We sell 1/10 scale radio-controlled cars under our own brand and have them made under contract.
Our two-wheel-drive cars need a standard-size waterproof steering servo, also sold as a spare.

1. Volume and price: 100,000 a year, at no more than US$7 ex works.
2. Fit: it passes a 41 x 20.5 mm opening in a 2 mm chassis plate, tilted in lead end first. It needs 4.5 mm mounting holes on 48.5 x 10 mm. The output axis lies on the centreline, 10.1 mm from the middle of that pattern toward the lead.
3. Room: 60 mm long overall, 30 mm deep below the plate's top face and 19 mm high above it.
4. Output: the usual 25-tooth spline, 5.9 mm over the tips and 4 mm long, with a 3 mm arm screw.
5. Strength at 6 V: 0.58 N m at stall (about 2.9 kg on a 20 mm arm) for 2 seconds, and 0.2 N m lasting. Wheels do jam, so it must protect itself.
6. Speed at 6 V: 345 degrees a second unloaded, which is 60 degrees in 0.17 s.
7. Travel: 90 degrees for pulses of 1 to 2 ms, and at least 160 degrees between stops. Free play when new is at most 1.5 degrees.
8. Supply: 4.8 to 6 V from the receiver, at most 1.2 A, through a three-way 2.54 mm servo plug on at least 280 mm of lead.
9. Environment: puddles, mud and grit; IPX7.
10. Mass: at most 50 g with its lead.
11. Maker: a contract maker of small drives, with toolmaking, die casting, sintering, stamping, plastics and rubber moulding, turning, milling, gear cutting and electronics assembly, and the usual suppliers of motors, bearings, fasteners and cable.

---

## What the arm asks of the drive

The stall torque of 0.58 N m on a 20 mm arm is a side force of 29 N on the spline. It lasts seconds; 0.2 N m is the lasting load. The speed of 345 degrees a second is 57.5 rpm.

The 20.5 mm opening sets the width. I take a body of 40.1 x 20.1 mm. With 0.5 degree of draft the middle of the case grows to 40.3 x 20.3 at its lower seam. Walls near 1.29 mm then leave 17.7 mm inside there and about 17.4 mm at the deck, so a 17.1 mm motor can is close to the largest that fits.

A brushed 17.1 x 18 mm motor gives 3.45 mN m behind its bridge. Through a train of 235 to 1, with an estimated 72 per cent efficiency, that is 3.45 mN m x 235 x 0.72 = 0.58 N m. The speed then asks for 57.5 x 235 = 13,500 rpm without any drag, so the motor is wound for 10 per cent more, 14,850 rpm.

## Choices that set the layout

| Choice | Taken | Loses, and why |
|---|---|---|
| Reduction | four spur meshes | Three: the output wheel can only give 2.7 to 1 in this width, so the other two need 9.3 each. An 8-tooth pinion then wants a 75-tooth wheel, 22.5 mm across at module 0.3. |
| Motor | brushed, upright under the gears | Lying down: its first mesh must turn a right angle. Coreless or brushless: dearer than a US$7 servo allows. |
| Gears | moulded glass-filled nylon | Plain nylon: at or past its yield at stall when damp. Cut metal: stronger, but four more machined pieces. |
| Output bearings | plain | Ball bearings: two more bought parts, for loads that plastic carries. |
| Case | two covers and a middle with a deck | Two shells: the gears would need a separate plate between them and the motor. |

## Four meshes in one row

The wheels have tip radii of 7.1 to 8.6 mm in a room about 8.8 mm to each side, so no axis can move far sideways. The output is at x = 10.1, a middle pin at -1.0, and a nose pin at -10.0 directly over the motor.

| Mesh | Teeth | Module | Centres | Width |
|---|---|---|---|---|
| 1 | 8:52 | 0.3 | 9.0 | 0.9 |
| 2 | 11:49 | 0.3 | 9.0 | 1.45 |
| 3 | 10:30 | 0.45 | 9.0 | 3.1 |
| 4 | 10:27 | 0.6 | 11.1 | 4.9 |

The last mesh carries 0.58 / 0.0081 = 72 N. Per module and width that is 72 / (0.6 x 4.9) = 24 N/mm²; module 0.4 would make it 37. Tooth shape and notch bring 24 to an estimated 65 MPa on one tooth at stall, and to about 22 MPa at the lasting torque. Damp plain nylon would be at or past its yield at the first, so the gears are of the case's PA6-GF30, which bears about 100 MPa damp. The board must still end a stall.

The nose pin can't pass through the motor pinion. A hood on the deck bridges the pinion and holds the pin, and gear 2 is a bell that turns round the hood with 0.3 mm to spare.

## Pins, post and bushing

At stall both meshes push gear 3 the same way. That puts about 68 N on the middle pin's upper seat and 41 N on its lower one. Taken as a point load, the pin's bending stress is 41 x 6.25 / 0.33 = 780 MPa, so the pins are hardened 1.5 mm needle rollers. The upper boss reaches down into a cup in gear 3 to lengthen its seat: 68 / (1.5 x 2.2) = 21 MPa.

The output gear runs below on a hollow 5 mm post of the deck and above in an acetal bushing.

- **Bushing:** the arm gives 29 x 12.3 / 7.3 and the teeth 79 x 0.9 / 7.3, together about 60 N. Over 6 x 2.2 mm that is 4.5 MPa.
- **Post:** about 90 N at worst. Its foot sees 90 x 4.6 / 9.9 = 42 MPa without counting its ribs, against about 100 MPa for damp glass-filled nylon. The notch of its sharp corner isn't counted, and must be worked out or rounded off.

The post is hollow so that the potentiometer's shaft can reach the output gear from below. Light ribs grip the shaft's flats and put little side load on it.

A lug on the output gear meets two ribs in the top cover at 95 degrees each way. At a mean radius of 5.75 mm the stop force at stall is 101 N.

## Keeping water out

The four screws stand in the corners, outside an eight-sided gasket at each seam, so they need no seals of their own. The gasket is 1.15 mm high in 0.88 mm of room, a squeeze of 23 per cent. An O-ring seals the 6 mm journal: a 1 mm cord in a 0.75 mm gap. A squeezed rubber grommet seals the lead.

## Pieces and how they are made

At 100,000 a year moulds pay for the case, the gears and the bushing. All of these pull straight, without slides.

| Piece | Material | Process | What it asks of the shape |
|---|---|---|---|
| Top, middle and bottom of the case | PA6-GF30 | injection moulded | 0.5 degree draft |
| Gears 1 to 3, output gear | PA6-GF30 | injection moulded | three pin gates each, for roundness; stubs kept clear |
| Output bushing | acetal (POM) | injection moulded | gate away from the bore |
| Motor pinion | brass C360 | turned, hobbed | plain through bore |
| Grommet | rubber NBR | compression moulded | drawn core for the wires |
| Case gaskets, 2 | silicone | compression moulded | flash at mid height, off the beads |
| Control board | FR4 | etched, reflowed | all parts on top |
| Label | PET | die cut | flat recess |

Bought: motor, 5 kilohm potentiometer, two needle rollers, O-ring, four 2 x 28 and two 1.6 x 4 thread-forming screws, plug and wire tie.

## Board and wires

The motor's tags are soldered straight into the board, which lies in the bottom cover. Three wires about 40 mm long join the potentiometer to it and fold away as the board comes up. The lead is three 1.2 mm wires. No wire crosses a moving joint.

The firmware brakes the motor almost to rest before reversing it. It falls back to 35 per cent of the drive after 2 s of stall, and stops above 70 °C at a thermistor under the motor.

## Assembly and service

1. Press on the pinion; solder motor, potentiometer wires and lead to the board.
2. Screw the potentiometer under the deck, then glue in the motor and seat the grommet.
3. Slide gear 1 under the hood and press in both pins. Add gear 2, the output gear, then gear 3, whose wheel overlaps the output wheel.
4. Fit seal and bushing to the top cover, lay the gasket and press the cover over the pins.
5. Fit the lower gasket, bottom cover and four screws; label, fit the plug, test and tie up the lead.

With the four screws out, the top cover pulls off, perhaps with the middle pin, whose upper seat is the longer, and gives access to the gears and the upper gasket; the O-ring lies behind the pressed bushing. The motor is glued and soldered in, so it isn't a service part.

## Check against the brief

- **Volume:** moulding suits 100,000 a year; cavities, cycle times and assembly rate are to be worked out with the maker. **Price:** not costed, and to be quoted against US$7; nylon gears, brushed motor, plain bearings and potentiometer serve it.
- **Opening:** to be tested. The body clears by 0.1 mm a side. Tilting through 41 mm relies on the grommet giving about 0.4 mm; thicker plate needs a longer opening.
- **Holes, output position and spline:** met; 4.5 mm holes on 48.5 x 10 mm, output 10.1 mm toward the lead, 25 teeth, 5.9 mm over the tips and 4 mm long, with a pilot for the 3 mm screw.
- **Room:** met; 54 mm long (limit 60), 26.6 below (30) and 16.8 above (19).
- **Stall torque:** 0.58 N m worked out; efficiency and tooth strength to be tested. Damp plain nylon would be at or past its yield here, so gears 1 to 3 and the output gear are of PA6-GF30, which bears about 100 MPa damp; it wears the brass pinion, the bushing, the deck's post and the O-ring faster, so their life must be tested. Crash blows need a sprung coupling in the linkage; whether the cars have one is still to be asked of the buyer.
- **Lasting torque:** tooth stress is about 22 MPa; tooth life and motor heat to be tested. After a stall, a third of the drive would leave only 0.193 N m, so the firmware keeps 35 per cent: 0.58 x 0.35 = 0.203 N m. That rests on the estimated efficiency, so the share is to be set from the measured stall torque.
- **Self-protection:** to be tested with the firmware. A jam or stop met at full speed also throws the rotor's inertia on teeth and stops, beyond the stall load; that peak must be worked out before release.
- **Speed:** to be tested; 14,850 x 6 / 234.5 = 380 degrees a second before the drag of gears and seal, which may take (380 - 345) / 380 = 9 per cent. A motor of 13,500 rpm would give 345, with nothing in hand. The faster one has fewer turns of the same wire and takes 0.95 x 1.1 = 1.05 A at stall. Each ampere then gives 1.1 times less torque, so the load on the teeth stays, but the motor heats a tenth more.
- **Travel:** met between stops, with 190 degrees against 160; the 90 degrees for 1 to 2 ms is set in firmware, to be tested.
- **Free play:** about 1.3 degrees, to be tested. The last mesh gives (0.04 + 0.06 + 0.03) / 8.1 = 0.9 degree and the others 0.4. It depends on seats and bores held to 0.01 mm by ground core pins. Three such errors in the last mesh would add 0.03 / 8.1 = 0.2 degree and use up the limit of 1.5; its backlash must then come down.
- **Supply:** 1.05 A at stall is within the limit of 1.2 A. Reversed at full speed, the motor would draw nearly twice that, about 2.1 A, so over it; the firmware therefore brakes it almost to rest first, which costs a little time. The peak is to be tested. **Lead:** met, over 310 mm against 280, with the three-way 2.54 mm plug.
- **IPX7:** to be tested, including a soak of the silicone gaskets in the gears' silicone grease, which can swell them. **Mud and grit:** not shown; they can reach the O-ring through the 0.15 mm gap round the shaft, so its wear in grit is to be tested.
- **Mass:** 43.5 g estimated against 50, so met on paper; to be weighed.

Besides the costing, sums and tests above, release waits for three steps:

1. Stall damp trial gears, and run a set for wear.
2. Measure the drag, and correct the motor's turns if it takes more than 9 per cent of the speed.
3. Measure the stall torque, set the fallback's share from it and program it with the braking, as the board is programmed before it is wired.

design.py (build123d, millimetres) builds the pieces and their assembly, and ends with product, the parts list, where each made piece names the folder of its shop programs. Its other words: bodies: what moves as one, the first standing still; joins: how the copies of a body hold; joints: a tree, each at 0 in the pose drawn; flexible: thin and springy; stops: copies that meet at the end of a range; couples: gears, screws, belts and cables; cables: drawn only; order: each copy with the way it comes from, and how far; show: about six seconds of the product at work; in_place: wound, tied or threaded where it sits; yearly: how many are made in a year; spec: the ratings, loads, sizes and flows of such a product; drives: what moves each axis; tools: tool points with their payload. Part 1 of 2:

FILE: design.py
"""Standard-size waterproof steering servo with a four-stage nylon gear train."""

import math
from collections import namedtuple

from build123d import *


# Case
LENGTH, WIDTH, HEIGHT = 40.1, 20.1, 39.4
CORNER_R, EDGE_R = 1.0, 0.3
WALL, DRAFT, ROOT_R, LEAD_IN, FINE_LEAD_IN = 1.25, 0.5, 0.4, 0.3, 0.15
LOWER_SEAM, UPPER_SEAM = 4.2, 24.4
CASE_TAPER = (UPPER_SEAM - LOWER_SEAM) * math.tan(math.radians(DRAFT))
END_X = (LENGTH - WIDTH) / 2  # centre of each eight-sided end of the room

# Top cover
NOSE_Z, NOSE_ANGLE, SHOULDER_Z, PLATEAU_Z = 32.0, 44, 37.3, 38.3
FACET_FOOT_Z, FACET_NOSE_X, FACET_NOSE_Y = 31.7, -14.5, 6.9
REAR_FOOT_Z, REAR_FACET_Y, REAR_BEVEL = 32.8, 6.0, 1.6
PLATEAU_R, PLATEAU_NOSE_Y, PLATEAU_DRAFT = 8.0, 6.9, 20
BOSS_FOOT_D, BOSS_FOOT_H, BOSS_TOP_D, SHAFT_HOLE_D = 11.8, 0.4, 10.9, 6.3
LABEL_X, LABEL_L, LABEL_W, LABEL_R, LABEL_DEPTH = -4.35, 15.9, 10.7, 0.6, 0.2
LABEL_T, LABEL_GAP, LABEL_CLIP = 0.15, 0.15, 1.8
GROOVE_W, GROOVE_R, GROOVE_PITCH, GROOVE_DEPTH, GROOVE_START, GROOVE_EDGE_R = 1.1, 0.45, 1.85, 0.7, 0.7, 0.1
GROOVE_LENGTHS = (4.1, 5.1, 4.2, 3.5, 3.8)  # in plan, from -y to +y
# Standard servo mount: four open holes of 4.5 on 48.5 x 10
TAB_SPAN, TAB_W, TAB_Z, TAB_T, TAB_R = 54.0, 18.4, 26.6, 2.4, 1.5
MOUNT_L, MOUNT_W, MOUNT_D, THROAT_W = 48.5, 10.0, 4.5, 2.7
TAB_RIB_W, TAB_RIB_H, TAB_RIB_L, TAB_EDGE_R, TAB_ROOT_R = 1.0, 1.4, 6.5, 0.15, 0.5

# Bottom cover
RELIEF, RELIEF_H, FOOT_BEVEL = 5.2, 1.2, 0.4
FLOOR, COVER_ROOM, LIP_GAP_W = 1.2, 8.0, 5.4

# Case joints: a gasket round a locating lip, inside the screws, in a groove below the seam and a rebate above it
SEAL_HALF, GASKET_W, GASKET_H = 9.12, 0.55, 1.15
GLAND_W, GLAND_BELOW, GLAND_ABOVE = 0.78, 0.48, 0.4
LIP_H, OCTAGON_CORE = 0.75, 7.4  # an outline's corner radius is its half width less the core
# The screws run outside both gaskets, so their heads need no rings and bear on their whole faces.
SCREW_L, SCREW_W = 35.6, 15.6
Screw = namedtuple("Screw", "d length pitch head_d head_h hole pilot")
CASE_SCREW, CASE_PILOT_DEPTH = Screw(2.0, 28.0, 0.6, 3.6, 1.1, 2.15, 1.7), 7.2

# Fits, on the diameter. The train's seats and bores come from ground core pins, corrected on trial shots to within 0.01,
# and the gears' sizes hold for nylon that has taken up its moisture. They leave 1.3 degrees of free play at the spline
PIN_GRIP, PIN_PLAY = 0.015, 0.03  # each pin in deck and cover; each gear on its pin
POST_PLAY, JOURNAL_PLAY, BUSH_GRIP = 0.06, 0.08, 0.03  # pressing the bushing in takes its grip off the journal's play
PILOT_PLAY, SEAT_PLAY = 0.04, 0.12  # the motor's boss; the seats of the potentiometer
END_PLAY, HEADROOM, STAGE_GAP = 0.05, 0.15, 0.25  # along the axes: under a gear, over it, and between wheels that overlap

# Gear train, run in silicone grease. The shift is plus on the pinion and minus on the wheel
# Root tension of the three slow meshes, notch included: 22 MPa at the lasting torque; at stall 65 on one tooth, as glass-filled teeth bend too little to count on sharing the load.
# Damp plain nylon would be at or past its yield there; PA6-GF30 bears about 100. The board still ends a stall, and blows are for the sprung coupling in the car's linkage.
Mesh = namedtuple("Mesh", "module pinion wheel shift angle thinning")
MESH_1 = Mesh(0.3, 8, 52, 0.4, 20, 0)
MESH_2 = Mesh(0.3, 11, 49, 0.3, 25, 0.06)
MESH_3 = Mesh(0.45, 10, 30, 0.2, 25, 0.07)
MESH_4 = Mesh(0.6, 10, 27, 0.2, 25, 0.08)
ADDENDUM, TIP_CLEARANCE, ROOT_RISE = 0.95, 0.2, 0.35  # in modules, like the thinning, which the pinion's tooth gives to the wheel's
BACKLASH = 0.04  # the play of the bearings adds as much again
OUTPUT_X = 10.1
MIDDLE_X = OUTPUT_X - MESH_4.module * (MESH_4.pinion + MESH_4.wheel) / 2
MOTOR_X = MIDDLE_X - MESH_1.module * (MESH_1.pinion + MESH_1.wheel) / 2
RATIO = math.prod(mesh.wheel / mesh.pinion for mesh in (MESH_1, MESH_2, MESH_3, MESH_4))  # 235 to 1
PIN_D, MIDDLE_PIN_L, NOSE_PIN_L, NOSE_PIN_Z, PIN_BOSS_D, NOSE_BOSS_D = 1.5, 13.8, 9.8, 27.6, 3.8, 3.1
WHEEL_1_W, WHEEL_2_W, WHEEL_3_W, WHEEL_4_W = 0.9, 1.45, 3.1, 4.9
WHEEL_4_OVERHANG, WHEEL_4_RELIEF = 0.6, 0.1  # below its pinion; in the rear wall
GEAR_1_Z = 24.7
GEAR_2_Z = GEAR_1_Z + WHEEL_1_W + STAGE_GAP
GEAR_3_Z = GEAR_2_Z + WHEEL_2_W + STAGE_GAP
WHEEL_4_Z = GEAR_3_Z - WHEEL_4_OVERHANG
WHEEL_3_Z = GEAR_3_Z + WHEEL_4_W + STAGE_GAP
TRAIN_TOP = WHEEL_3_Z + WHEEL_3_W
ROOF_Z = TRAIN_TOP + STAGE_GAP
BELL_BORE, BELL_D, BELL_T, COLLAR_D, PINION_3_OVERHANG = 6.9, 9.0, 1.2, 5.8, 0.3
CUP_D, CUP_DEPTH = 9.4, 1.8  # in gear 3, for the cover's boss round the middle pin
PINION_Z, PINION_L, PINION_BORE = 24.5, 2.0, 0.95
# The gears' pin gates stand in a ring; in gears 1 and 2 they are sunk, so that their stubs clear what passes below
GATES, GATE_SEAT_D = 3, 2.0
GATE_1_R, GATE_1_SINK, GATE_2_R, GATE_2_SINK = 3.2, 0.3, 5.0, 0.5

# Output: 25-tooth servo spline with the pilot of a 3 mm arm screw
SPLINE_TEETH, SPLINE_D, SPLINE_ROOT_D, SPLINE_H = 25, 5.9, 5.4, 4.0
ARM_PILOT_D, ARM_PILOT_DEPTH = 2.5, 8.5
# Output gear below the boss, its bearings, seal and stops
JOURNAL_D, HUB_D, WEB_T, RIM_BORE = 6.0, 7.6, 1.6, 11.5
POST_D, POST_BORE, POST_TOP = 5.0, 3.3, 31.2
SOCKET_L, SOCKET_DEPTH, SOCKET_RIB_PITCH, RIB_GRIP, CRUSH_R = 3.6, 2.7, 1.4, 0.04, 0.3
BUSH_D, BUSH_L, BUSH_SKIRT_L = 8.8, 1.45, 1.05
SHAFT_SEAL_BORE, SHAFT_SEAL_CORD, SHAFT_GLAND_D, SHAFT_GLAND_H = 5.8, 1.0, 7.5, 1.25
LUG_W, LUG_H, LUG_R, TRAVEL = 2.6, 2.3, 7.0, 95
STOP_R, STOP_T, STOP_Z = 4.5, 1.8, 32.8

# Middle case inside
DECK_T, CASE_ROOM = 1.4, 8.85
DECK_Z = UPPER_SEAM - DECK_T
HOOD_D, HOOD_ROOF_Z, HOOD_TOP = 6.3, 26.8, 30.0
RIB_T, DECK_RIB_H, PARTITION_H, NEST_L, NEST_H = 1.0, 2.0, 9.0, 8.0, 2.5
BOARD_RIB_X, BOARD_RIB_Y, BOARD_RIB_T, TOE_Y, TOE_T, TOE_GAP = 6.0, 6.5, 1.2, 6.8, 0.85, 0.2

# Motor, 17 mm can
MOTOR_D, MOTOR_L, MOTOR_SHAFT_D, MOTOR_KNURL_D, GLUE_GAP = 17.1, 18.0, 1.0, 1.03, 0.15
MOTOR_BOSS_D, FRONT_BOSS_H, REAR_BOSS_H = 4.4, 1.2, 2.2
ARMATURE_D, ARMATURE_Z, COMMUTATOR_D, END_CAP_T, AIR_GAP, UNIT_PLAY = 11.8, (-12.0, -3.0), 3.2, 1.5, 0.3, 0.05
FACE_HOLE_D, PEG_D, PEG_Y, PEG_H = 1.5, 1.2, 5.0, 0.8
TAG_Y, TAG_W, TAG_T, TAG_L = 5.8, 1.4, 0.3, 2.8

# Potentiometer, screwed down by two ears at its back
POT_W, POT_H, POT_COLLAR_D, POT_COLLAR_H = 11.0, 4.2, 4.4, 0.6
POT_Z = DECK_Z - 0.1  # clear of the deck, so that the ears alone seat
POT_SHAFT_D, POT_FLATS, POT_SHAFT_TOP = 3.0, 2.0, 33.6
POT_TAG_X, POT_TAG_Z, POT_TAG_PITCH, POT_TAG_W, POT_TAG_L = 6.2, -2.0, 2.5, 1.0, 3.5
WIPER_D, WIPER_Z, WIPER_T = 8.0, -1.5, 1.6
EAR_SPAN, EAR_PITCH, EAR_W, EAR_T = 17.1, 14.2, 3.4, 0.8
POT_SCREW, POT_PILOT_DEPTH = Screw(1.6, 4.0, 0.5, 3.0, 1.0, 1.7, 1.35), 3.9

# Control board
BOARD_Z, BOARD_T, BOARD_HALF = 2.6, 0.8, 7.75
BOARD_PILOT_D, TAG_HOLE_D, WIRE_HOLE_D = 4.6, 1.7, 0.8
LEAD_PADS = [(13.5, 2.2 * k) for k in (-1, 0, 1)]  # ground, supply, signal
POT_PADS = [(7.9 + 2.1 * k, -5.85) for k in range(3)]  # ground, wiper, 3.3 V
POT_WIRE_D, LOOP_X, LOOP_Y, LOOP_R = 0.8, 3.8, 0.8, 3.2  # the potentiometer's wires, folded between board and deck

# Lead and grommet, low enough to tilt through a standard 41 x 20.5 opening in 2 mm plate, the rubber giving 0.4
WIRE_D, LEAD_Z = 1.2, 5.7
WIRE_ENTRY = 55  # the wires leave their pads at this angle to the board
NOTCH_W, NOTCH_H, NOTCH_R = 5.4, 2.5, 0.8
SIDE_SQUEEZE, TOP_SQUEEZE, WIRE_GRIP = 0.2, 0.4, 0.15
FLANGE_T, FLANGE_LAP, SLEEVE_L, SLEEVE_W, SLEEVE_H = 0.9, 0.6, 3.4, 5.4, 2.2
# Three-way servo plug, 2.54 pitch
PLUG_L, PLUG_W, PLUG_T, PLUG_PITCH, PLUG_KEY, PLUG_COLLAR_L = 14.0, 7.9, 2.6, 2.54, 0.5, 5.0
CONTACT_W, CONTACT_L, CONTACT_X = 1.7, 11.0, 0.8
LATCH_X, LATCH_L, LANCE_L, LANCE_H = 7.0, 3.0, 2.1, 0.4
PLUG_AT = Pos(29.1, -4.4, 18.0) * Rot(0, 0, -8) * Rot(0, 14, 0) * Rot(-32, 0, 0)
TIE_R, TIE_WIRE_D, TIE_PITCH, TIE_TURNS = 3.0, 1.4, 2.5, 2.75
BUNDLE_ANGLE, RIBBON_ROLL = -7, -24
TIE_AT = Pos(65.5, -5.4, 11.8) * Rot(0, 0, BUNDLE_ANGLE) * Rot(0, 82, 0) * Rot(0, 0, -75)
# Middle of the ribbon from the grommet to the plug: out to the far loop, back behind the case, and once more round
LEAD_WAY = [
    (29, -1.2, 5.1), (33, -1.6, 4.7), (40.5, -2.3, 6.0), (52.5, -3.8, 7.8), (61, -4.9, 9.3), (69, -5.9, 10.3),
    (78, -7.0, 9.6), (86, -8.0, 6.5), (92.0, -9.4, 3.4), (98.0, -10.4, 1.1), (103.0, -10.8, 3.9), (101.0, -10.3, 8.2), (95, -9.1, 11.4),
    (87, -8.1, 13.7), (78, -7.0, 14.4), (69, -5.9, 13.9), (58, -4.2, 13.4), (50, -2.4, 12.7), (41.5, -1.0, 14.3), (34, -0.4, 16.2),
    (27.5, 0, 17.2), (23.3, 0.3, 14.4), (27.0, 0, 10.9), (34, -0.6, 9.9), (41.5, -1.4, 9.9), (50, -2.4, 10.4), (59, -4.0, 11.2), (69, -5.9, 11.5),
    (79, -7.1, 11.3), (86.5, -8.0, 8.4), (92.5, -9.5, 4.7), (97.5, -10.3, 2.3), (101.6, -10.6, 4.4), (99.9, -10.2, 7.5), (95, -9.1, 9.8),
    (87, -8.1, 12.1), (78, -7.0, 13.0), (69, -5.9, 12.7), (59, -5.9, 12.0), (50.5, -6.8, 12.7),
]

UP = (Align.CENTER, Align.CENTER, Align.MIN)
DOWN = (Align.CENTER, Align.CENTER, Align.MAX)
FROM_X = (Align.MIN, Align.CENTER)


def level(z):
    return Plane.XY.offset(z)


def octagon(half, nose_x=-END_X, rear_x=END_X):
    """Plan of the sealed room and of all that runs round it: half is the half width, the others are the centres of its ends."""
    short = half * math.tan(math.radians(22.5))
    upper = [(rear_x + half, short), (rear_x + short, half), (nose_x - short, half), (nose_x - half, short)]
    with BuildSketch() as plan:
        Polygon(*upper, *[(x, -y) for x, y in reversed(upper)], align=None)
        fillet(plan.vertices(), half - OCTAGON_CORE)
    return plan.sketch


def tip_radius(mesh, wheel):
    return mesh.module * (ADDENDUM + (mesh.wheel / 2 - mesh.shift if wheel else mesh.pinion / 2 + mesh.shift))


def polar(radius, angle):
    return radius * math.cos(angle), radius * math.sin(angle)


def toothed(mesh, wheel, facing=0):
    """Involute outline with round roots. A pinion turns a tooth, a wheel a gap, toward the angle facing."""
    teeth, shift = (mesh.wheel, -mesh.shift) if wheel else (mesh.pinion, mesh.shift)
    alpha, step = math.radians(mesh.angle), 2 * math.pi / teeth
    base, tip = mesh.module * teeth / 2 * math.cos(alpha), tip_radius(mesh, wheel)
    root = tip - (2 * ADDENDUM + TIP_CLEARANCE) * mesh.module
    foot = root + ROOT_RISE * mesh.module
    thickness = math.pi / 2 + 2 * shift * math.tan(alpha) - (BACKLASH / mesh.module - mesh.thinning if wheel else mesh.thinning)

    def half_angle(radius):
        roll = math.acos(min(base / radius, 1))
        return thickness / teeth + math.tan(alpha) - alpha - math.tan(roll) + roll

    start = max(base, foot)
    radii = [start + (tip - start) * share for share in (0, 0.15, 0.4, 0.7, 1)]
    with BuildSketch() as outline:
        with BuildLine():
            for k in range(teeth):
                middle = math.radians(facing) + (k + wheel / 2) * step
                for side in (-1, 1):
                    Spline([polar(r, middle + side * half_angle(r)) for r in radii])
                    if foot < base:
                        Line(*[polar(r, middle + side * half_angle(r)) for r in (foot, base)])
                ThreePointArc([polar(tip, middle + side * half_angle(tip)) for side in (-1, 0, 1)])
                ThreePointArc(polar(foot, middle + half_angle(foot)), polar(root, middle + step / 2), polar(foot, middle + step - half_angle(foot)))
        make_face()
    return outline.sketch


def section(*corners):
    """Half section of a round feature about z, from (radius, z) corners."""
    with BuildSketch(Plane.XZ) as half:
        Polygon(*corners, align=None)
    return half.sketch


def bore(diameter, mouth, floor, lead_in=LEAD_IN):
    """Round hole from z = mouth to z = floor, with a lead-in at its mouth."""
    r, way = diameter / 2, math.copysign(1, floor - mouth)
    corners = [(0, mouth), (r + lead_in, mouth), (r, mouth + way * lead_in), (r, floor), (0, floor)]
    with BuildPart() as hole:
        revolve(section(*corners), Axis.Z)
    return hole.part


def gate_seats(radius, depth):
    """Ring of tapered dimples in a gear's underside, one for each pin gate."""
    with BuildPart() as seats:
        with PolarLocations(radius, GATES):
            Cone(GATE_SEAT_D / 2, GATE_SEAT_D / 2 - FINE_LEAD_IN, depth, align=UP)
        fillet(seats.edges().group_by(Axis.Z)[-1], EDGE_R)
    return seats.part


def facet(a, b, c):
    """The plane through three points, facing up and out."""
    normal = (Vector(b) - Vector(a)).cross(Vector(c) - Vector(a))
    return Plane(origin=a, z_dir=normal if normal.Z > 0 else -normal)


NOSE = Plane(origin=(-LENGTH / 2, 0, NOSE_Z), x_dir=(0, 1, 0), z_dir=(-math.sin(math.radians(NOSE_ANGLE)), 0, math.cos(math.radians(NOSE_ANGLE))))
FACETS = [Plane(origin=(LENGTH / 2 - REAR_BEVEL, 0, SHOULDER_Z), z_dir=(1, 0, 1))]
for hand in (-1, 1):
    apex = (OUTPUT_X, hand * WIDTH / 2, SHOULDER_Z)
    FACETS.append(facet(apex, (-LENGTH / 2, hand * WIDTH / 2, FACET_FOOT_Z), (FACET_NOSE_X, hand * FACET_NOSE_Y, SHOULDER_Z)))
    FACETS.append(facet(apex, (LENGTH / 2, hand * WIDTH / 2, REAR_FOOT_Z), (LENGTH / 2 - REAR_BEVEL, hand * REAR_FACET_Y, SHOULDER_Z)))
SCREWS = [(sx * SCREW_L / 2, sy * SCREW_W / 2) for sx in (-1, 1) for sy in (-1, 1)]
POT_SCREWS = [(OUTPUT_X, hand * EAR_PITCH / 2) for hand in (-1, 1)]
LIP_HALF = SEAL_HALF - GLAND_W / 2


def gland(seam, height):
    """Room for a gasket, from the seam up or down by that height."""
    with BuildPart() as ring:
        extrude(level(seam) * (octagon(LIP_HALF + GLAND_W) - octagon(LIP_HALF)), amount=height)
    return ring.part


def case_room(half, mouth, floor, **ends):
    """Drafted eight-sided room from z = mouth to z = floor, with its floor's edges rounded."""
    with BuildPart() as room:
        extrude(level(mouth) * octagon(half, **ends), amount=floor - mouth, taper=DRAFT)
        fillet(room.faces().sort_by(Axis.Z, reverse=floor < mouth)[-1].edges(), ROOT_R)
    return room.part


def plateau_plan(z):
    """Outline of the raised label face at height z: round about the output, narrowing toward the nose."""
    grown = (SHOULDER_Z - z) * math.tan(math.radians(PLATEAU_DRAFT))
    lean = math.asin((PLATEAU_R - PLATEAU_NOSE_Y) / (OUTPUT_X + LENGTH / 2))
    r, run = PLATEAU_R + grown, OUTPUT_X + LENGTH / 2
    touch = Vector(OUTPUT_X - r * math.sin(lean), r * math.cos(lean))
    front = touch - Vector(polar(run, lean))
    with BuildSketch(level(z)) as plan:
        with BuildLine():
            Polyline(touch, front, (front.X, -front.Y), (touch.X, -touch.Y))
            ThreePointArc((touch.X, -touch.Y), (OUTPUT_X + r, 0), touch)
        make_face()
    return plan.sketch


def gear_room():
    """What is hollow in the top cover, before its bosses and stops."""
    with BuildPart() as room:
        add(case_room(WIDTH / 2 - WALL, UPPER_SEAM, ROOF_Z, rear_x=END_X + WHEEL_4_RELIEF))
        with BuildSketch(level(ROOF_Z)):
            with Locations((MOTOR_X, 0)):
                RectangleRounded(OUTPUT_X - MOTOR_X - BUSH_D / 4, LABEL_W, 1.5, align=FROM_X)
        extrude(amount=PLATEAU_Z - LABEL_DEPTH - WALL - ROOF_Z)
        fillet(room.faces().sort_by(Axis.Z)[-1].edges(), ROOT_R)
        for plane in FACETS:
            split(bisect_by=plane.offset(-WALL), keep=Keep.BOTTOM)
        split(bisect_by=NOSE.offset(-WALL - GROOVE_DEPTH / 2), keep=Keep.BOTTOM)
    return room.part


def nose_grooves():
    """Five blind grooves that release upward, their floors parallel to the nose."""
    with BuildPart() as grooves:
        with BuildSketch(level(NOSE_Z - 1)):
            for k, length in enumerate(GROOVE_LENGTHS):
                with Locations((-LENGTH / 2 + GROOVE_START + length / 2, (k - 2) * GROOVE_PITCH)):
                    RectangleRounded(length, GROOVE_W, GROOVE_R)
        extrude(amount=HEIGHT - NOSE_Z)
        split(bisect_by=NOSE.offset(-GROOVE_DEPTH), keep=Keep.TOP)
    return grooves.part


def mounting_tabs():
    """Both tabs, each with two open holes, a cove at its root and a rounded wedge rib."""
    top, tip, root = TAB_Z + TAB_T, LENGTH / 2 + TAB_RIB_L, LENGTH / 2 - 0.2
    wall = LENGTH / 2 - (top - UPPER_SEAM) * math.tan(math.radians(DRAFT))
    with BuildPart() as ribs:
        with BuildSketch(Plane.XZ):
            Polygon((-tip, TAB_Z + TAB_T / 2), (tip, TAB_Z + TAB_T / 2), (tip, top - TAB_EDGE_R / 2), (root, top + TAB_RIB_H),
                    (-root, top + TAB_RIB_H), (-tip, top - TAB_EDGE_R / 2), align=None)
        extrude(amount=TAB_RIB_W / 2, both=True)
        fillet(ribs.edges().filter_by(Plane.XZ).filter_by_position(Axis.Z, top, HEIGHT), EDGE_R)
    with BuildPart() as tabs:
        with BuildSketch(level(TAB_Z)) as plan:
            RectangleRounded(TAB_SPAN, TAB_W, TAB_R)
            with GridLocations(MOUNT_L, MOUNT_W, 2, 2):
                Circle(MOUNT_D / 2, mode=Mode.SUBTRACT)
            with GridLocations(TAB_SPAN, MOUNT_W, 2, 2):
                Rectangle(TAB_SPAN - MOUNT_L, THROAT_W, mode=Mode.SUBTRACT)
            fillet(plan.vertices().filter_by(lambda v: abs(abs(abs(v.Y) - MOUNT_W / 2) - THROAT_W / 2) < 0.01), EDGE_R)
        extrude(amount=TAB_T)
        fillet(tabs.faces().sort_by(Axis.Z)[-1].edges(), TAB_EDGE_R)
        with BuildSketch(Plane.XZ):
            with Locations((0, top)):
                Rectangle(2 * (wall + TAB_ROOT_R), TAB_ROOT_R, align=(Align.CENTER, Align.MIN))
            with Locations((0, top + TAB_ROOT_R)), GridLocations(2 * (wall + TAB_ROOT_R), 0, 2, 1):
                Circle(TAB_ROOT_R, mode=Mode.SUBTRACT)
        extrude(amount=TAB_W / 2 - EDGE_R, both=True)
        add(ribs.part)
    return tabs.part


def make_top_cover():
    gland_z = ROOF_Z + BUSH_L
    # place, diameter and mouth of each pin's boss, the pin's end, and the socket's lead-in
    pin_seats = [
        (MIDDLE_X, PIN_BOSS_D, TRAIN_TOP - CUP_DEPTH + HEADROOM, DECK_Z + MIDDLE_PIN_L, LEAD_IN),
        (MOTOR_X, NOSE_BOSS_D, TRAIN_TOP + HEADROOM, NOSE_PIN_Z + NOSE_PIN_L, FINE_LEAD_IN),
    ]
    with BuildPart() as cover:
        # Faceted body with the raised label face
        with BuildSketch(level(UPPER_SEAM)):
            RectangleRounded(LENGTH, WIDTH, CORNER_R)
        extrude(amount=SHOULDER_Z - UPPER_SEAM, taper=DRAFT)
        for plane in FACETS:
            split(bisect_by=plane, keep=Keep.BOTTOM)
        loft([plateau_plan(SHOULDER_Z - 1), plateau_plan(PLATEAU_Z)])
        split(bisect_by=NOSE, keep=Keep.BOTTOM)
        creases = cover.edges().filter_by(lambda e: min(v.Z for v in e.vertices()) > NOSE_Z - 1)
        fillet(creases.filter_by(GeomType.BEZIER, reverse=True), EDGE_R)
        # Output boss
        rim = section((0, PLATEAU_Z), (BOSS_FOOT_D / 2, PLATEAU_Z), (BOSS_FOOT_D / 2, PLATEAU_Z + BOSS_FOOT_H), (BOSS_TOP_D / 2, HEIGHT), (0, HEIGHT))
        revolve(Pos(OUTPUT_X, 0) * rim, Axis((OUTPUT_X, 0, 0), (0, 0, 1)))
        add(mounting_tabs())
        # Label recess and nose grooves
        with BuildSketch(level(PLATEAU_Z)):
            with Locations((LABEL_X, 0)):
                RectangleRounded(LABEL_L, LABEL_W, LABEL_R)
        extrude(amount=-LABEL_DEPTH, mode=Mode.SUBTRACT)
        add(nose_grooves(), mode=Mode.SUBTRACT)
        nose = cover.faces().filter_by(NOSE).sort_by(SortBy.AREA)[-1]
        fillet([edge for rim in nose.inner_wires() for edge in rim.edges()], GROOVE_EDGE_R)
        # Gear room, with bosses for the pins and the bushing
        add([gear_room(), gland(UPPER_SEAM, GLAND_ABOVE)], mode=Mode.SUBTRACT)
        with BuildSketch(level(ROOF_Z)):
            with Locations((OUTPUT_X, 0)):
                Circle(BUSH_D / 2 + WALL)
            with Locations((MOTOR_X, 0)):
                Rectangle(OUTPUT_X - MOTOR_X, RIB_T, align=FROM_X)
        extrude(amount=SHOULDER_Z - ROOF_Z)
        for x, diameter, mouth, _, _ in pin_seats:
            with Locations((x, 0, mouth)):
                Cylinder(diameter / 2, SHOULDER_Z - mouth, align=UP)
        # Two stop ribs for the lug of the output gear
        with BuildSketch(level(STOP_Z)):
            for hand in (-1, 1):
                with Locations(Pos(OUTPUT_X, 0) * Rot(0, 0, hand * TRAVEL) * Pos(STOP_R, hand * (LUG_W + STOP_T) / 2)):
                    Rectangle(WIDTH / 2 - WALL / 2 - STOP_R, STOP_T, align=FROM_X)
        extrude(amount=SHOULDER_Z - WALL / 2 - STOP_Z)
        # Bushing seat, seal gland, shaft hole, pin sockets and screw pilots
        with Locations((OUTPUT_X, 0)):
            add(bore(BUSH_D, ROOF_Z, gland_z, FINE_LEAD_IN), mode=Mode.SUBTRACT)
            add(bore(SHAFT_GLAND_D, gland_z, gland_z + SHAFT_GLAND_H, FINE_LEAD_IN), mode=Mode.SUBTRACT)
            Cylinder(SHAFT_HOLE_D / 2, HEIGHT + 1, align=UP, mode=Mode.SUBTRACT)
        for x, _, mouth, pin_end, lead_in in pin_seats:
            with Locations((x, 0)):
                add(bore(PIN_D - PIN_GRIP, mouth, pin_end + HEADROOM, lead_in), mode=Mode.SUBTRACT)
        with Locations(*SCREWS):
            add(bore(CASE_SCREW.pilot, UPPER_SEAM, UPPER_SEAM + CASE_PILOT_DEPTH), mode=Mode.SUBTRACT)
    return cover.part


def grommet_notch(length):
    with BuildPart() as notch:
        with BuildSketch(Plane.YZ.offset(END_X + COVER_ROOM)):
            with Locations((0, LOWER_SEAM)):
                RectangleRounded(NOTCH_W, 2 * NOTCH_H, NOTCH_R)
        extrude(amount=length)
    return notch.part


def make_middle_case():
    boss_z, toe_z = POT_Z - POT_H + EAR_T, LOWER_SEAM + LIP_H + STAGE_GAP
    nest, collar_top = (POT_W + SEAT_PLAY) / 2, POT_Z + POT_COLLAR_H + HEADROOM
    partition_x = MOTOR_X + MOTOR_D / 2 + GLUE_GAP
    gear_1_room = Pos(MIDDLE_X, 0) * Circle(tip_radius(MESH_1, True) + STAGE_GAP)
    with BuildPart() as case:
        # Sleeve, open below and closed above by the deck
        with BuildSketch(level(LOWER_SEAM)):
            RectangleRounded(LENGTH + CASE_TAPER, WIDTH + CASE_TAPER, CORNER_R + CASE_TAPER / 2)
        extrude(amount=UPPER_SEAM - LOWER_SEAM, taper=DRAFT)
        add(case_room(CASE_ROOM, LOWER_SEAM, DECK_Z, nose_x=MOTOR_X), mode=Mode.SUBTRACT)
        # Glands of both gaskets, and the locating lip of the upper joint
        add([gland(LOWER_SEAM, GLAND_ABOVE), gland(UPPER_SEAM, -GLAND_BELOW)], mode=Mode.SUBTRACT)
        extrude(level(UPPER_SEAM) * (octagon(LIP_HALF) - octagon(COVER_ROOM) - gear_1_room), amount=LIP_H)
        chamfer(case.faces().sort_by(Axis.Z)[-1].outer_wire().edges(), FINE_LEAD_IN)
        # Hollow post that the output gear runs on, with its ribs
        with BuildSketch(level(UPPER_SEAM)):
            with Locations((OUTPUT_X, 0)):
                Rectangle(RIB_T, 2 * COVER_ROOM + 0.2)
                Rectangle(END_X + COVER_ROOM - OUTPUT_X + 0.1, RIB_T, align=FROM_X)
        extrude(amount=DECK_RIB_H, taper=DRAFT)
        with Locations((OUTPUT_X, 0, UPPER_SEAM)):
            Cylinder(POST_D / 2, POST_TOP - UPPER_SEAM, align=UP)
        chamfer(case.faces().sort_by(Axis.Z)[-1].edges(), FINE_LEAD_IN)
        # Hood over the motor pinion, open toward gear 1, which carries the nose pin
        with BuildSketch(level(UPPER_SEAM)):
            with Locations((MOTOR_X, 0)):
                Circle(HOOD_D / 2)
            add(gear_1_room, mode=Mode.SUBTRACT)
        extrude(amount=HOOD_TOP - STAGE_GAP - UPPER_SEAM)
        with Locations((MOTOR_X, 0, HOOD_ROOF_Z)):
            Cylinder(NOSE_BOSS_D / 2, HOOD_TOP - HOOD_ROOF_Z, align=UP)
        # Seat of the middle pin, which gear 1 runs on
        with Locations((MIDDLE_X, 0, UPPER_SEAM)):
            Cylinder(PIN_BOSS_D / 2, GEAR_1_Z - END_PLAY - UPPER_SEAM, align=UP)
        # Under the deck: motor partition and peg, and a pad that the middle pin is pressed down onto
        with BuildSketch(level(DECK_Z)):
            with Locations((partition_x, 0)):
                Rectangle(RIB_T, 2 * CASE_ROOM + 1, align=FROM_X)
        extrude(amount=-PARTITION_H, taper=DRAFT)
        with Locations((MOTOR_X, PEG_Y, DECK_Z)):
            Cone(PEG_D / 2 - FINE_LEAD_IN, PEG_D / 2, PEG_H, align=DOWN)
        with BuildSketch(level(DECK_Z)):
            with Locations((partition_x + RIB_T / 2, 0)):
                Rectangle(PIN_D, PIN_D + RIB_T, align=FROM_X)
        extrude(amount=-DECK_T, taper=DRAFT)
        # Potentiometer nest: two ribs that clock its body, and a boss over each of its ears
        with BuildSketch(level(DECK_Z)):
            with Locations((BOARD_RIB_X - BOARD_RIB_T / 2, 0)), GridLocations(0, 2 * nest + RIB_T, 1, 2):
                Rectangle(NEST_L, RIB_T, align=FROM_X)
        extrude(amount=-NEST_H, taper=DRAFT)
        with BuildSketch(level(DECK_Z)):
            with Locations((OUTPUT_X, 0)), GridLocations(0, nest + CASE_ROOM, 1, 2):
                Rectangle(EAR_W, CASE_ROOM - nest)
        extrude(amount=boss_z - DECK_Z, taper=DRAFT)
        # Two ribs whose toes keep the board from lifting
        with BuildSketch(level(DECK_Z)):
            with Locations((BOARD_RIB_X, 0)), GridLocations(0, BOARD_RIB_Y + WIDTH / 2 - WALL / 2, 1, 2):
                Rectangle(BOARD_RIB_T, WIDTH / 2 - WALL / 2 - BOARD_RIB_Y)
        extrude(amount=toe_z - DECK_Z, taper=DRAFT)
        with Locations((BOARD_RIB_X, 0, toe_z)), GridLocations(0, TOE_Y + BOARD_HALF, 1, 2):
            Box(TOE_T, BOARD_HALF - TOE_Y, toe_z - BOARD_Z - BOARD_T - TOE_GAP, align=DOWN)
        # Holes and sockets
        with Locations((MOTOR_X, 0)):
            add(bore(MOTOR_BOSS_D + PILOT_PLAY, DECK_Z, HOOD_ROOF_Z), mode=Mode.SUBTRACT)
            add(bore(PIN_D - PIN_GRIP, HOOD_TOP, NOSE_PIN_Z, FINE_LEAD_IN), mode=Mode.SUBTRACT)
        with Locations((MIDDLE_X, 0)):
            add(bore(PIN_D - PIN_GRIP, GEAR_1_Z - END_PLAY, DECK_Z, FINE_LEAD_IN), mode=Mode.SUBTRACT)
        with Locations((OUTPUT_X, 0)):
            add(bore(POT_COLLAR_D + SEAT_PLAY, DECK_Z, collar_top, FINE_LEAD_IN), mode=Mode.SUBTRACT)
            add(bore(POST_BORE, collar_top, POST_TOP, FINE_LEAD_IN), mode=Mode.SUBTRACT)
        with Locations(*POT_SCREWS):
            add(bore(POT_SCREW.pilot, boss_z, boss_z + POT_PILOT_DEPTH, FINE_LEAD_IN), mode=Mode.SUBTRACT)
        with Locations(*[(x, y, LOWER_SEAM) for x, y in SCREWS]):
            Cone(CASE_SCREW.hole / 2 + CASE_TAPER, CASE_SCREW.hole / 2, UPPER_SEAM - LOWER_SEAM, align=UP, mode=Mode.SUBTRACT)
        add(grommet_notch(3), mode=Mode.SUBTRACT)
    return case.part


def make_bottom_cover():
    with BuildPart() as cover:
        with BuildSketch(level(LOWER_SEAM)):
            RectangleRounded(LENGTH, WIDTH, CORNER_R)
        extrude(amount=-LOWER_SEAM, taper=DRAFT)
        chamfer(cover.faces().sort_by(Axis.Z)[0].edges(), FOOT_BEVEL)
        # Seal groove, locating lip and the room of the board
        add(gland(LOWER_SEAM, -GLAND_BELOW), mode=Mode.SUBTRACT)
        extrude(level(LOWER_SEAM) * octagon(LIP_HALF), amount=LIP_H)
        chamfer(cover.faces().sort_by(Axis.Z)[-1].edges(), FINE_LEAD_IN)
        add(case_room(COVER_ROOM, LOWER_SEAM + LIP_H, FLOOR), mode=Mode.SUBTRACT)
        # The lip steps down under the grommet's inner flange
        with Locations((END_X + COVER_ROOM, 0, LOWER_SEAM + GLAND_ABOVE)):
            Box(2 * WALL, NOTCH_W + 2 * FLANGE_LAP + SEAT_PLAY, LIP_H, align=UP, mode=Mode.SUBTRACT)
        # It steps down under the motor's rim too, so that the cover seats on the seam alone; its four corners there still locate
        with BuildSketch(level(LOWER_SEAM + GLAND_ABOVE)):
            with Locations((MOTOR_X, 0)):
                Circle(MOTOR_D / 2 + GLUE_GAP)
                with PolarLocations(COVER_ROOM, 5, start_angle=90, angular_range=180, endpoint=True):
                    Rectangle(2 * WALL, LIP_GAP_W)
        extrude(amount=LIP_H, mode=Mode.SUBTRACT)
        # Ledges for the board, over the reliefs and under the ribs of the middle case
        with BuildSketch(level(FLOOR)):
            with GridLocations(LENGTH - RELIEF - 2 * RIB_T, WIDTH - RELIEF - 2 * RIB_T, 2, 2):
                RectangleRounded(RELIEF, RELIEF, 1.5)
            with Locations((BOARD_RIB_X, 0)), GridLocations(0, TOE_Y + LIP_HALF, 1, 2):
                Rectangle(TOE_T, LIP_HALF - TOE_Y)
        extrude(amount=BOARD_Z - FLOOR)
        # Corner reliefs for the screw heads
        with BuildSketch():
            with GridLocations(LENGTH, WIDTH, 2, 2):
                RectangleRounded(2 * RELIEF, 2 * RELIEF, 2)
        extrude(amount=RELIEF_H, mode=Mode.SUBTRACT)
        with Locations(*[(x, y, RELIEF_H) for x, y in SCREWS]):
            Cylinder(CASE_SCREW.hole / 2, LOWER_SEAM, align=UP, mode=Mode.SUBTRACT)
    return cover.part


def make_label():
    length, width = LABEL_L - 2 * LABEL_GAP, LABEL_W - 2 * LABEL_GAP
    with BuildPart() as label:
        with BuildSketch() as film:
            Rectangle(length, width)
            fillet(film.vertices().filter_by(lambda v: v.X < 0 or v.Y > 0), LABEL_R)
            chamfer(film.vertices().filter_by(lambda v: v.X > 0 and v.Y < 0), LABEL_CLIP)
        extrude(amount=LABEL_T)
    return label.part


def make_motor_pinion():
    with BuildPart() as pinion:
        extrude(toothed(MESH_1, False), amount=PINION_L)
        Cylinder(PINION_BORE / 2, PINION_L, align=UP, mode=Mode.SUBTRACT)
    return pinion.part


def make_gear_1():
    height = GEAR_3_Z - END_PLAY - GEAR_1_Z
    with BuildPart() as gear:
        extrude(toothed(MESH_1, True, 180), amount=WHEEL_1_W)
        extrude(level(WHEEL_1_W) * toothed(MESH_2, False, 180), amount=height - WHEEL_1_W)
        add(bore(PIN_D + PIN_PLAY, height, 0, FINE_LEAD_IN / 2), mode=Mode.SUBTRACT)
        add(gate_seats(GATE_1_R, GATE_1_SINK), mode=Mode.SUBTRACT)
    return gear.part


def make_gear_2():
    ceiling, height = HOOD_TOP + END_PLAY - GEAR_2_Z, TRAIN_TOP - GEAR_2_Z
    pinion_z = WHEEL_3_Z - PINION_3_OVERHANG - GEAR_2_Z
    with BuildPart() as gear:
        extrude(toothed(MESH_2, True), amount=WHEEL_2_W)
        # Bell over the hood of the deck
        with Locations((0, 0, WHEEL_2_W)):
            Cylinder(BELL_D / 2, ceiling + BELL_T - WHEEL_2_W, align=UP)
        fillet(gear.faces().sort_by(Axis.Z)[-1].edges(), 0.5)
        add(bore(BELL_BORE, 0, ceiling), mode=Mode.SUBTRACT)
        rings = gear.edges().filter_by(GeomType.CIRCLE).filter_by(lambda e: e.is_closed)
        fillet(rings.filter_by(lambda e: min(abs(e.center().Z - z) for z in (WHEEL_2_W, ceiling)) < 0.01), ROOT_R)
        # Pinion, on a collar that backs its teeth
        with Locations((0, 0, ceiling + BELL_T)):
            Cylinder(COLLAR_D / 2, pinion_z - ceiling - BELL_T, align=UP)
        extrude(level(pinion_z) * toothed(MESH_3, False), amount=height - pinion_z)
        add(bore(PIN_D + PIN_PLAY, ceiling, height, FINE_LEAD_IN), mode=Mode.SUBTRACT)
        add(gate_seats(GATE_2_R, GATE_2_SINK), mode=Mode.SUBTRACT)
    return gear.part


def make_gear_3():
    wheel_z, height = WHEEL_3_Z - GEAR_3_Z, TRAIN_TOP - GEAR_3_Z
    floor = height - CUP_DEPTH
    with BuildPart() as gear:
        extrude(toothed(MESH_4, False), amount=wheel_z)
        extrude(level(wheel_z) * toothed(MESH_3, True, 180), amount=WHEEL_3_W)
        with Locations((0, 0, floor)):
            Cone(CUP_D / 2 - 0.1, CUP_D / 2, CUP_DEPTH, align=UP, mode=Mode.SUBTRACT)
        fillet(gear.edges().filter_by_position(Axis.Z, floor - 0.01, floor + 0.01), ROOT_R)
        add(bore(PIN_D + PIN_PLAY, 0, floor, FINE_LEAD_IN), mode=Mode.SUBTRACT)
    return gear.part


def make_output_gear():
    wheel_top, top, ceiling = GEAR_3_Z + WHEEL_4_W, HEIGHT + SPLINE_H, POST_TOP + END_PLAY
    step = math.pi / SPLINE_TEETH
    with BuildPart() as gear:
        # Wheel, cored from below, with hub, journal and stop lug
        extrude(level(WHEEL_4_Z) * toothed(MESH_4, True, 180), amount=wheel_top - WHEEL_4_Z)
        with Locations((0, 0, WHEEL_4_Z)):
            Cone(RIM_BORE / 2, RIM_BORE / 2 - 0.1, wheel_top - WEB_T - WHEEL_4_Z, align=UP, mode=Mode.SUBTRACT)
        hub, journal, shoulder = HUB_D / 2, JOURNAL_D / 2, ROOF_Z - BUSH_SKIRT_L - HEADROOM
        revolve(section(
            (0, WHEEL_4_Z), (hub - 0.1, WHEEL_4_Z), (hub, wheel_top - WEB_T), (hub, wheel_top), (hub - 0.05, shoulder),
            (journal, shoulder), (journal, HEIGHT - LEAD_IN), (SPLINE_D / 2 - 0.1, HEIGHT), (0, HEIGHT)), Axis.Z)
        fillet(gear.edges().filter_by(GeomType.CIRCLE).filter_by_position(Axis.Z, wheel_top - WEB_T - 0.01, wheel_top - WEB_T + 0.01), ROOT_R)
        with Locations((hub - 0.5, 0, wheel_top)):
            Box(LUG_R - hub + 0.5, LUG_W, LUG_H, align=(Align.MIN, Align.CENTER, Align.MIN))
        # Spline, with a lead-in for the arm
        with BuildSketch(level(HEIGHT - LEAD_IN)):
            with BuildLine():
                for k in range(2 * SPLINE_TEETH):
                    ends = [((SPLINE_D, SPLINE_ROOT_D)[n % 2] / 2, n * step) for n in (k, k + 1)]
                    Spline([polar(*end) for end in ends], tangents=[polar(1, angle + math.pi / 2) for _, angle in ends], tangent_scalars=(0.7, 0.7))
            make_face()
        extrude(amount=SPLINE_H + LEAD_IN)
        revolve(section((SPLINE_ROOT_D / 2 - 0.05, top), (journal + 0.1, top), (journal + 0.1, top - 0.4)), Axis.Z, mode=Mode.SUBTRACT)
        add(bore(ARM_PILOT_D, top, top - ARM_PILOT_DEPTH), mode=Mode.SUBTRACT)
        # Bore for the post, and a slot that turns the potentiometer's shaft but doesn't bear on it:
        # four light ribs take up the play across its flats, and it slides along them and lengthwise
        add(bore(POST_D + POST_PLAY, WHEEL_4_Z, ceiling, FINE_LEAD_IN), mode=Mode.SUBTRACT)
        with BuildSketch(level(ceiling)):
            RectangleRounded(POT_FLATS + 2 * SEAT_PLAY, SOCKET_L, ROOT_R)
            with GridLocations(POT_FLATS - RIB_GRIP + 2 * CRUSH_R, SOCKET_RIB_PITCH, 2, 2):
                Circle(CRUSH_R, mode=Mode.SUBTRACT)
        extrude(amount=SOCKET_DEPTH, mode=Mode.SUBTRACT)
    return gear.part


def make_output_bushing():
    """Pressed into the cover above z = 0, where its upper face is the floor of the seal's gland; its skirt reaches down beside gear 3."""
    inner, outer, skirt, edge = (JOURNAL_D + JOURNAL_PLAY) / 2, (BUSH_D + BUSH_GRIP) / 2, HUB_D / 2, FINE_LEAD_IN
    with BuildPart() as bushing:
        revolve(section(
            (inner + edge, -BUSH_SKIRT_L), (skirt, -BUSH_SKIRT_L), (skirt, 0), (outer, 0), (outer, BUSH_L - edge),
            (outer - edge, BUSH_L), (inner, BUSH_L), (inner, edge - BUSH_SKIRT_L)), Axis.Z)
    return bushing.part


def ribbon():
    """Passage for the three-wire lead, narrower than the lead so that it seals and holds it."""
    with BuildSketch() as lead:
        with GridLocations(WIRE_D, 0, 3, 1):
            Circle((WIRE_D - WIRE_GRIP) / 2)
        Rectangle(2 * WIRE_D, WIRE_D / 2)
    return lead.sketch


def make_grommet():
    """Along x from the inner face of the end wall; its stepped underside completes the gland of the lower gasket.
    The outer flange laps the wall at its sides only, and ends level with the sleeve."""
    wall = (LENGTH + CASE_TAPER) / 2 - END_X - CASE_ROOM
    below, above = LOWER_SEAM - LEAD_Z, LOWER_SEAM + NOTCH_H + TOP_SQUEEZE - LEAD_Z
    flanges = ((-FLANGE_T, below + GLAND_ABOVE, above + FLANGE_LAP), (wall, below, SLEEVE_H / 2))
    with BuildPart() as grommet:
        with BuildSketch(Plane.YZ) as neck:
            with Locations((0, below)):
                Rectangle(NOTCH_W + 2 * SIDE_SQUEEZE, above - below, align=(Align.CENTER, Align.MIN))
            fillet(neck.vertices().group_by(Axis.Y)[-1], NOTCH_R)
        extrude(amount=wall)
        for x, foot, top in flanges:
            with BuildSketch(Plane.YZ.offset(x)) as flange:
                with Locations((0, foot)):
                    Rectangle(NOTCH_W + 2 * FLANGE_LAP, top - foot, align=(Align.CENTER, Align.MIN))
                fillet(flange.vertices().group_by(Axis.Y)[-1], NOTCH_R)
            extrude(amount=FLANGE_T)
        with BuildSketch(Plane.YZ.offset(wall + FLANGE_T)):
            RectangleRounded(SLEEVE_W, SLEEVE_H, NOTCH_R)
        extrude(amount=SLEEVE_L, taper=DRAFT)
        with Locations((0, 0, below)):
            Box(LIP_HALF + GLAND_W - CASE_ROOM, 2 * NOTCH_W, GLAND_ABOVE, align=(Align.MIN, Align.CENTER, Align.MIN), mode=Mode.SUBTRACT)
        extrude(Plane.YZ.offset(-FLANGE_T) * ribbon(), amount=2 * FLANGE_T + wall + SLEEVE_L, mode=Mode.SUBTRACT)
    return grommet.part


def make_control_board():
    with BuildPart() as board:
        extrude(octagon(BOARD_HALF), amount=BOARD_T)
        with Locations((MOTOR_X, 0, BOARD_T)):
            Hole(BOARD_PILOT_D / 2)
            with GridLocations(0, 2 * TAG_Y, 1, 2):
                Hole(TAG_HOLE_D / 2)
        with Locations(*[(x, y, BOARD_T) for x, y in LEAD_PADS + POT_PADS]):
            Hole(WIRE_HOLE_D / 2)
    return board.part

def make_motor_can():
    """Front face at z = 0: can with magnets, two bearing bosses, two face holes and two solder tags."""
    boss = MOTOR_BOSS_D / 2
    with BuildPart() as can:
        Cylinder(MOTOR_D / 2, MOTOR_L, align=DOWN)
        fillet(can.edges().filter_by(GeomType.CIRCLE), 0.5)
        revolve(section((0, -MOTOR_L - REAR_BOSS_H), (boss - LEAD_IN, -MOTOR_L - REAR_BOSS_H), (boss, -MOTOR_L - REAR_BOSS_H + LEAD_IN),
                        (boss, FRONT_BOSS_H - LEAD_IN), (boss - LEAD_IN, FRONT_BOSS_H), (0, FRONT_BOSS_H)), Axis.Z)
        with Locations((0, 0, -MOTOR_L)), GridLocations(0, 2 * TAG_Y, 1, 2):
            Box(TAG_W, TAG_T, TAG_L, align=DOWN)
        with GridLocations(0, 2 * PEG_Y, 1, 2):
            Cylinder(FACE_HOLE_D / 2, PEG_H + 0.2, align=DOWN, mode=Mode.SUBTRACT)
        with Locations((0, 0, -END_CAP_T)):
            Cylinder(ARMATURE_D / 2 + AIR_GAP, MOTOR_L - 2 * END_CAP_T, align=DOWN, mode=Mode.SUBTRACT)
        with Locations((0, 0, FRONT_BOSS_H)):
            Cylinder(MOTOR_SHAFT_D / 2 + 0.02, FRONT_BOSS_H + MOTOR_L + 1.2, align=DOWN, mode=Mode.SUBTRACT)
    return can.part


def make_motor_rotor():
    """Shaft with armature and commutator, its knurl drawn as a plain step"""
    shaft, knurl, armature, collar = MOTOR_SHAFT_D / 2, MOTOR_KNURL_D / 2, ARMATURE_D / 2, COMMUTATOR_D / 2
    top, front, rear = PINION_Z + PINION_L - DECK_Z, -END_CAP_T - UNIT_PLAY, END_CAP_T + UNIT_PLAY - MOTOR_L
    low, high = ARMATURE_Z
    with BuildPart() as rotor:
        revolve(section(
            (0, -MOTOR_L - 1), (shaft, -MOTOR_L - 1), (shaft, rear), (collar, rear), (collar, low - 1), (armature, low), (armature, high),
            (collar, high + 1), (collar, front), (shaft, front), (shaft, top - PINION_L), (knurl, top - PINION_L),
            (knurl, top - FINE_LEAD_IN), (knurl - FINE_LEAD_IN, top), (0, top)), Axis.Z)
    return rotor.part


def make_pot_case():
    """Front face at z = 0: square housing, pilot collar, two ears and three tags."""
    with BuildPart() as case:
        with BuildSketch():
            RectangleRounded(POT_W, POT_W, 0.8)
        extrude(amount=-POT_H)
        Cylinder(POT_COLLAR_D / 2, POT_COLLAR_H, align=UP)
        with BuildSketch(level(-POT_H)):
            RectangleRounded(EAR_W, EAR_SPAN, 1.0)
            with GridLocations(0, EAR_PITCH, 1, 2):
                Circle(POT_SCREW.hole / 2, mode=Mode.SUBTRACT)
        extrude(amount=EAR_T)
        with Locations((0, 0, POT_TAG_Z)), GridLocations(0, POT_TAG_PITCH, 1, 3):
            Box(POT_TAG_X, POT_TAG_W, TAG_T, align=(Align.MIN, Align.CENTER, Align.MAX))
        with Locations((POT_TAG_X, 0, POT_TAG_Z)), GridLocations(0, POT_TAG_PITCH, 1, 3):
            Box(TAG_T, POT_TAG_W, POT_TAG_L, align=DOWN)
        with Locations((0, 0, WIPER_Z)):
            Cylinder(WIPER_D / 2 + AIR_GAP, WIPER_T, align=DOWN, mode=Mode.SUBTRACT)
            Cylinder(POT_SHAFT_D / 2 + UNIT_PLAY, 3, align=UP, mode=Mode.SUBTRACT)
    return case.part


def make_pot_shaft():
    """Wiper disc and flatted shaft."""
    flats_z = POST_TOP - POT_Z - 0.5
    with BuildPart() as shaft:
        with Locations((0, 0, WIPER_Z - UNIT_PLAY)):
            Cylinder(WIPER_D / 2, WIPER_T - 2 * UNIT_PLAY, align=DOWN)
            Cylinder(POT_SHAFT_D / 2, flats_z - WIPER_Z + UNIT_PLAY, align=UP)
        with BuildSketch(level(flats_z)):
            Circle(POT_SHAFT_D / 2)
            Rectangle(POT_FLATS, 2 * POT_SHAFT_D, mode=Mode.INTERSECT)
        extrude(amount=POT_SHAFT_TOP - POT_Z - flats_z)
        chamfer(shaft.faces().sort_by(Axis.Z)[-1].edges(), LEAD_IN)
    return shaft.part


def cross_head_screw(size):
    """Thread-forming screw for plastics with a low pan head on z = 0 and a plain cross for its recess"""
    with BuildPart() as screw:
        Cylinder(size.head_d / 2, size.head_h, align=UP)
        fillet(screw.faces().sort_by(Axis.Z)[-1].edges(), size.head_h - FINE_LEAD_IN)
        Cylinder(size.d / 2, size.length, align=DOWN)
        chamfer(screw.faces().sort_by(Axis.Z)[0].edges(), LEAD_IN)
        with BuildSketch(level(size.head_h)):
            Rectangle(size.d, size.d / 4)
            Rectangle(size.d / 4, size.d)
        extrude(amount=-0.4 * size.d, mode=Mode.SUBTRACT)
    return screw.part


def make_case_screw():
    return cross_head_screw(CASE_SCREW)


def make_pot_screw():
    return cross_head_screw(POT_SCREW)


def needle_roller(length):
    with BuildPart() as pin:
        Cylinder(PIN_D / 2, length, align=UP)
        chamfer(pin.edges().filter_by(GeomType.CIRCLE), FINE_LEAD_IN)
    return pin.part


def make_middle_pin():
    return needle_roller(MIDDLE_PIN_L)


def make_nose_pin():
    return needle_roller(NOSE_PIN_L)


def make_shaft_seal():
    with BuildPart() as ring:
        Torus((SHAFT_SEAL_BORE + SHAFT_SEAL_CORD) / 2, SHAFT_SEAL_CORD / 2)
    return ring.part


def make_case_gasket():
    """Eight-sided loop, taller than wide, with a round bead above and below."""
    way = octagon(SEAL_HALF).wire()
    with BuildPart() as gasket:
        with BuildSketch(Plane(origin=way @ 0, x_dir=(0, 0, 1), z_dir=way % 0)):
            SlotOverall(GASKET_H, GASKET_W)
        sweep(path=way)
    return gasket.part


def make_plug_housing():
    """Mouth at x = 0: three ways, two bevelled edges as the key, a collar, and a latch window under each contact."""
    with BuildPart() as plug:
        with BuildSketch(Plane.YZ) as nose:
            Rectangle(PLUG_W, PLUG_T)
            chamfer(nose.vertices().group_by(Axis.Y)[-1], PLUG_KEY)
        extrude(amount=PLUG_L - PLUG_COLLAR_L)
        with BuildSketch(Plane.YZ.offset(PLUG_L)):
            Rectangle(PLUG_W + 0.3, PLUG_T + 0.1)
        extrude(amount=-PLUG_COLLAR_L)
        with BuildSketch(Plane.YZ.offset(CONTACT_X)):
            with GridLocations(PLUG_PITCH, 0, 3, 1):
                Rectangle(CONTACT_W + 0.05, CONTACT_W + 0.05)
        extrude(amount=PLUG_L, mode=Mode.SUBTRACT)
        with BuildSketch(Plane.YZ):
            with GridLocations(PLUG_PITCH, 0, 3, 1):
                Rectangle(1.4, 1.2)
        extrude(amount=CONTACT_X, mode=Mode.SUBTRACT)
        with Locations((LATCH_X - LATCH_L / 2, 0, -CONTACT_W / 2)), GridLocations(0, PLUG_PITCH, 1, 3):
            Box(LATCH_L, CONTACT_W - 0.2, PLUG_T, align=DOWN, mode=Mode.SUBTRACT)
    return plug.part


def make_plug_contact():
    """Socket for a 0.64 square pin, with its latch lance and crimp barrel"""
    with BuildPart() as contact:
        Box(CONTACT_L, CONTACT_W, CONTACT_W, align=(Align.MIN, Align.CENTER, Align.CENTER))
        Box(6, 0.8, 0.8, align=(Align.MIN, Align.CENTER, Align.CENTER), mode=Mode.SUBTRACT)
        with BuildSketch(Plane.XZ):
            tip, floor = LATCH_X - CONTACT_X - UNIT_PLAY, -CONTACT_W / 2
            Polygon((tip - LANCE_L, floor), (tip, floor - LANCE_H), (tip, floor), align=None)
        extrude(amount=0.5, both=True)
        with BuildSketch(Plane.YZ.offset(CONTACT_L)):
            Circle(WIRE_D / 2 + 0.05)
        extrude(amount=-3, mode=Mode.SUBTRACT)
    return contact.part


def make_wire_tie():
    way = Helix(TIE_PITCH, TIE_PITCH * TIE_TURNS, TIE_R)
    with BuildPart() as tie:
        with BuildSketch(Plane(origin=way @ 0, z_dir=way % 0)):
            Circle(TIE_WIRE_D / 2)
        sweep(path=way, is_frenet=True)
    return tie.part


GROMMET_X = END_X + CASE_ROOM
FLIP = Rot(180, 0, 0)

if __name__ == "__main__":
    case_screw, pot_screw, gasket, contact = make_case_screw(), make_pot_screw(), make_case_gasket(), make_plug_contact()
    assembly = Compound(children=[
        Location() * make_middle_case(),  # Middle case-1
        Location() * make_top_cover(),  # Top cover-1
        Location() * make_bottom_cover(),  # Bottom cover-1
        Pos(LABEL_X, 0, PLATEAU_Z - LABEL_DEPTH) * make_label(),  # Label-1
        Pos(MOTOR_X, 0, DECK_Z) * make_motor_can(),  # Motor can-1
        Pos(MOTOR_X, 0, DECK_Z) * make_motor_rotor(),  # Motor rotor-1
        Pos(MOTOR_X, 0, PINION_Z) * make_motor_pinion(),  # Motor pinion-1
        Pos(MIDDLE_X, 0, GEAR_1_Z) * make_gear_1(),  # Gear 1-1
        Pos(MOTOR_X, 0, GEAR_2_Z) * make_gear_2(),  # Gear 2-1
        Pos(MIDDLE_X, 0, GEAR_3_Z) * make_gear_3(),  # Gear 3-1
        Pos(OUTPUT_X, 0, 0) * make_output_gear(),  # Output gear-1
        Pos(MIDDLE_X, 0, DECK_Z) * make_middle_pin(),  # Middle pin-1
        Pos(MOTOR_X, 0, NOSE_PIN_Z) * make_nose_pin(),  # Nose pin-1
        Pos(OUTPUT_X, 0, ROOF_Z) * make_output_bushing(),  # Output bushing-1
        Pos(OUTPUT_X, 0, ROOF_Z + BUSH_L + SHAFT_GLAND_H / 2) * make_shaft_seal(),  # Shaft seal-1
        Pos(OUTPUT_X, 0, POT_Z) * make_pot_case(),  # Pot case-1
        Pos(OUTPUT_X, 0, POT_Z) * make_pot_shaft(),  # Pot shaft-1
        *[Pos(x, y, POT_Z - POT_H) * FLIP * pot_screw for x, y in POT_SCREWS],  # Pot screw
        Pos(0, 0, BOARD_Z) * make_control_board(),  # Control board-1
        Pos(GROMMET_X, 0, LEAD_Z) * make_grommet(),  # Grommet-1
        *[Pos(0, 0, seam + (GLAND_ABOVE - GLAND_BELOW) / 2) * gasket for seam in (LOWER_SEAM, UPPER_SEAM)],  # Case gasket
        *[Pos(x, y, RELIEF_H) * FLIP * case_screw for x, y in SCREWS],  # Case screw
        PLUG_AT * make_plug_housing(),  # Plug housing-1
        *[PLUG_AT * Pos(CONTACT_X, k * PLUG_PITCH, 0) * contact for k in (-1, 0, 1)],  # Plug contact
        TIE_AT * make_wire_tie(),  # Wire tie-1
    ])


def copies(name, count):
    return [f"{name}-{k + 1}" for k in range(count)]


def lead_wire(k):
    """Wire k (-1, 0, 1) of the ribbon, from its pad on the board to its contact in the plug."""
    y, (pad_x, pad_y), board_top = k * WIRE_D, LEAD_PADS[k + 1], BOARD_Z + BOARD_T
    across = (Rot(0, 0, BUNDLE_ANGLE) * Rot(RIBBON_ROLL, 0, 0) * Pos(0, y, 0)).position
    sleeve_end, entry = LENGTH / 2 + FLANGE_T + SLEEVE_L, math.radians(WIRE_ENTRY)
    tail = PLUG_AT * Pos(PLUG_L + 0.5, k * PLUG_PITCH, 0)
    inward = -tail.x_axis.direction
    way = [Vector(sleeve_end, y, LEAD_Z), *[Vector(p) + across for p in LEAD_WAY], tail.position]
    through = [
        ((pad_x, pad_y, board_top), (math.cos(entry), 0, math.sin(entry))),
        ((GROMMET_X - FLANGE_T, y, LEAD_Z), (1, 0, 0)),
        (way[0], (1, 0, 0)),
        *[(p, ((p - before).normalized() + (after - p).normalized()).normalized()) for before, p, after in zip(way, way[1:], way[2:])],
        (tail.position, inward),
        ((PLUG_AT * Pos(CONTACT_X + CONTACT_L - 1, k * PLUG_PITCH, 0)).position, inward),
    ]
    return {"d": WIRE_D, "finish": "black plastic", "through": [["case", list(p), list(d)] for p, d in through]}
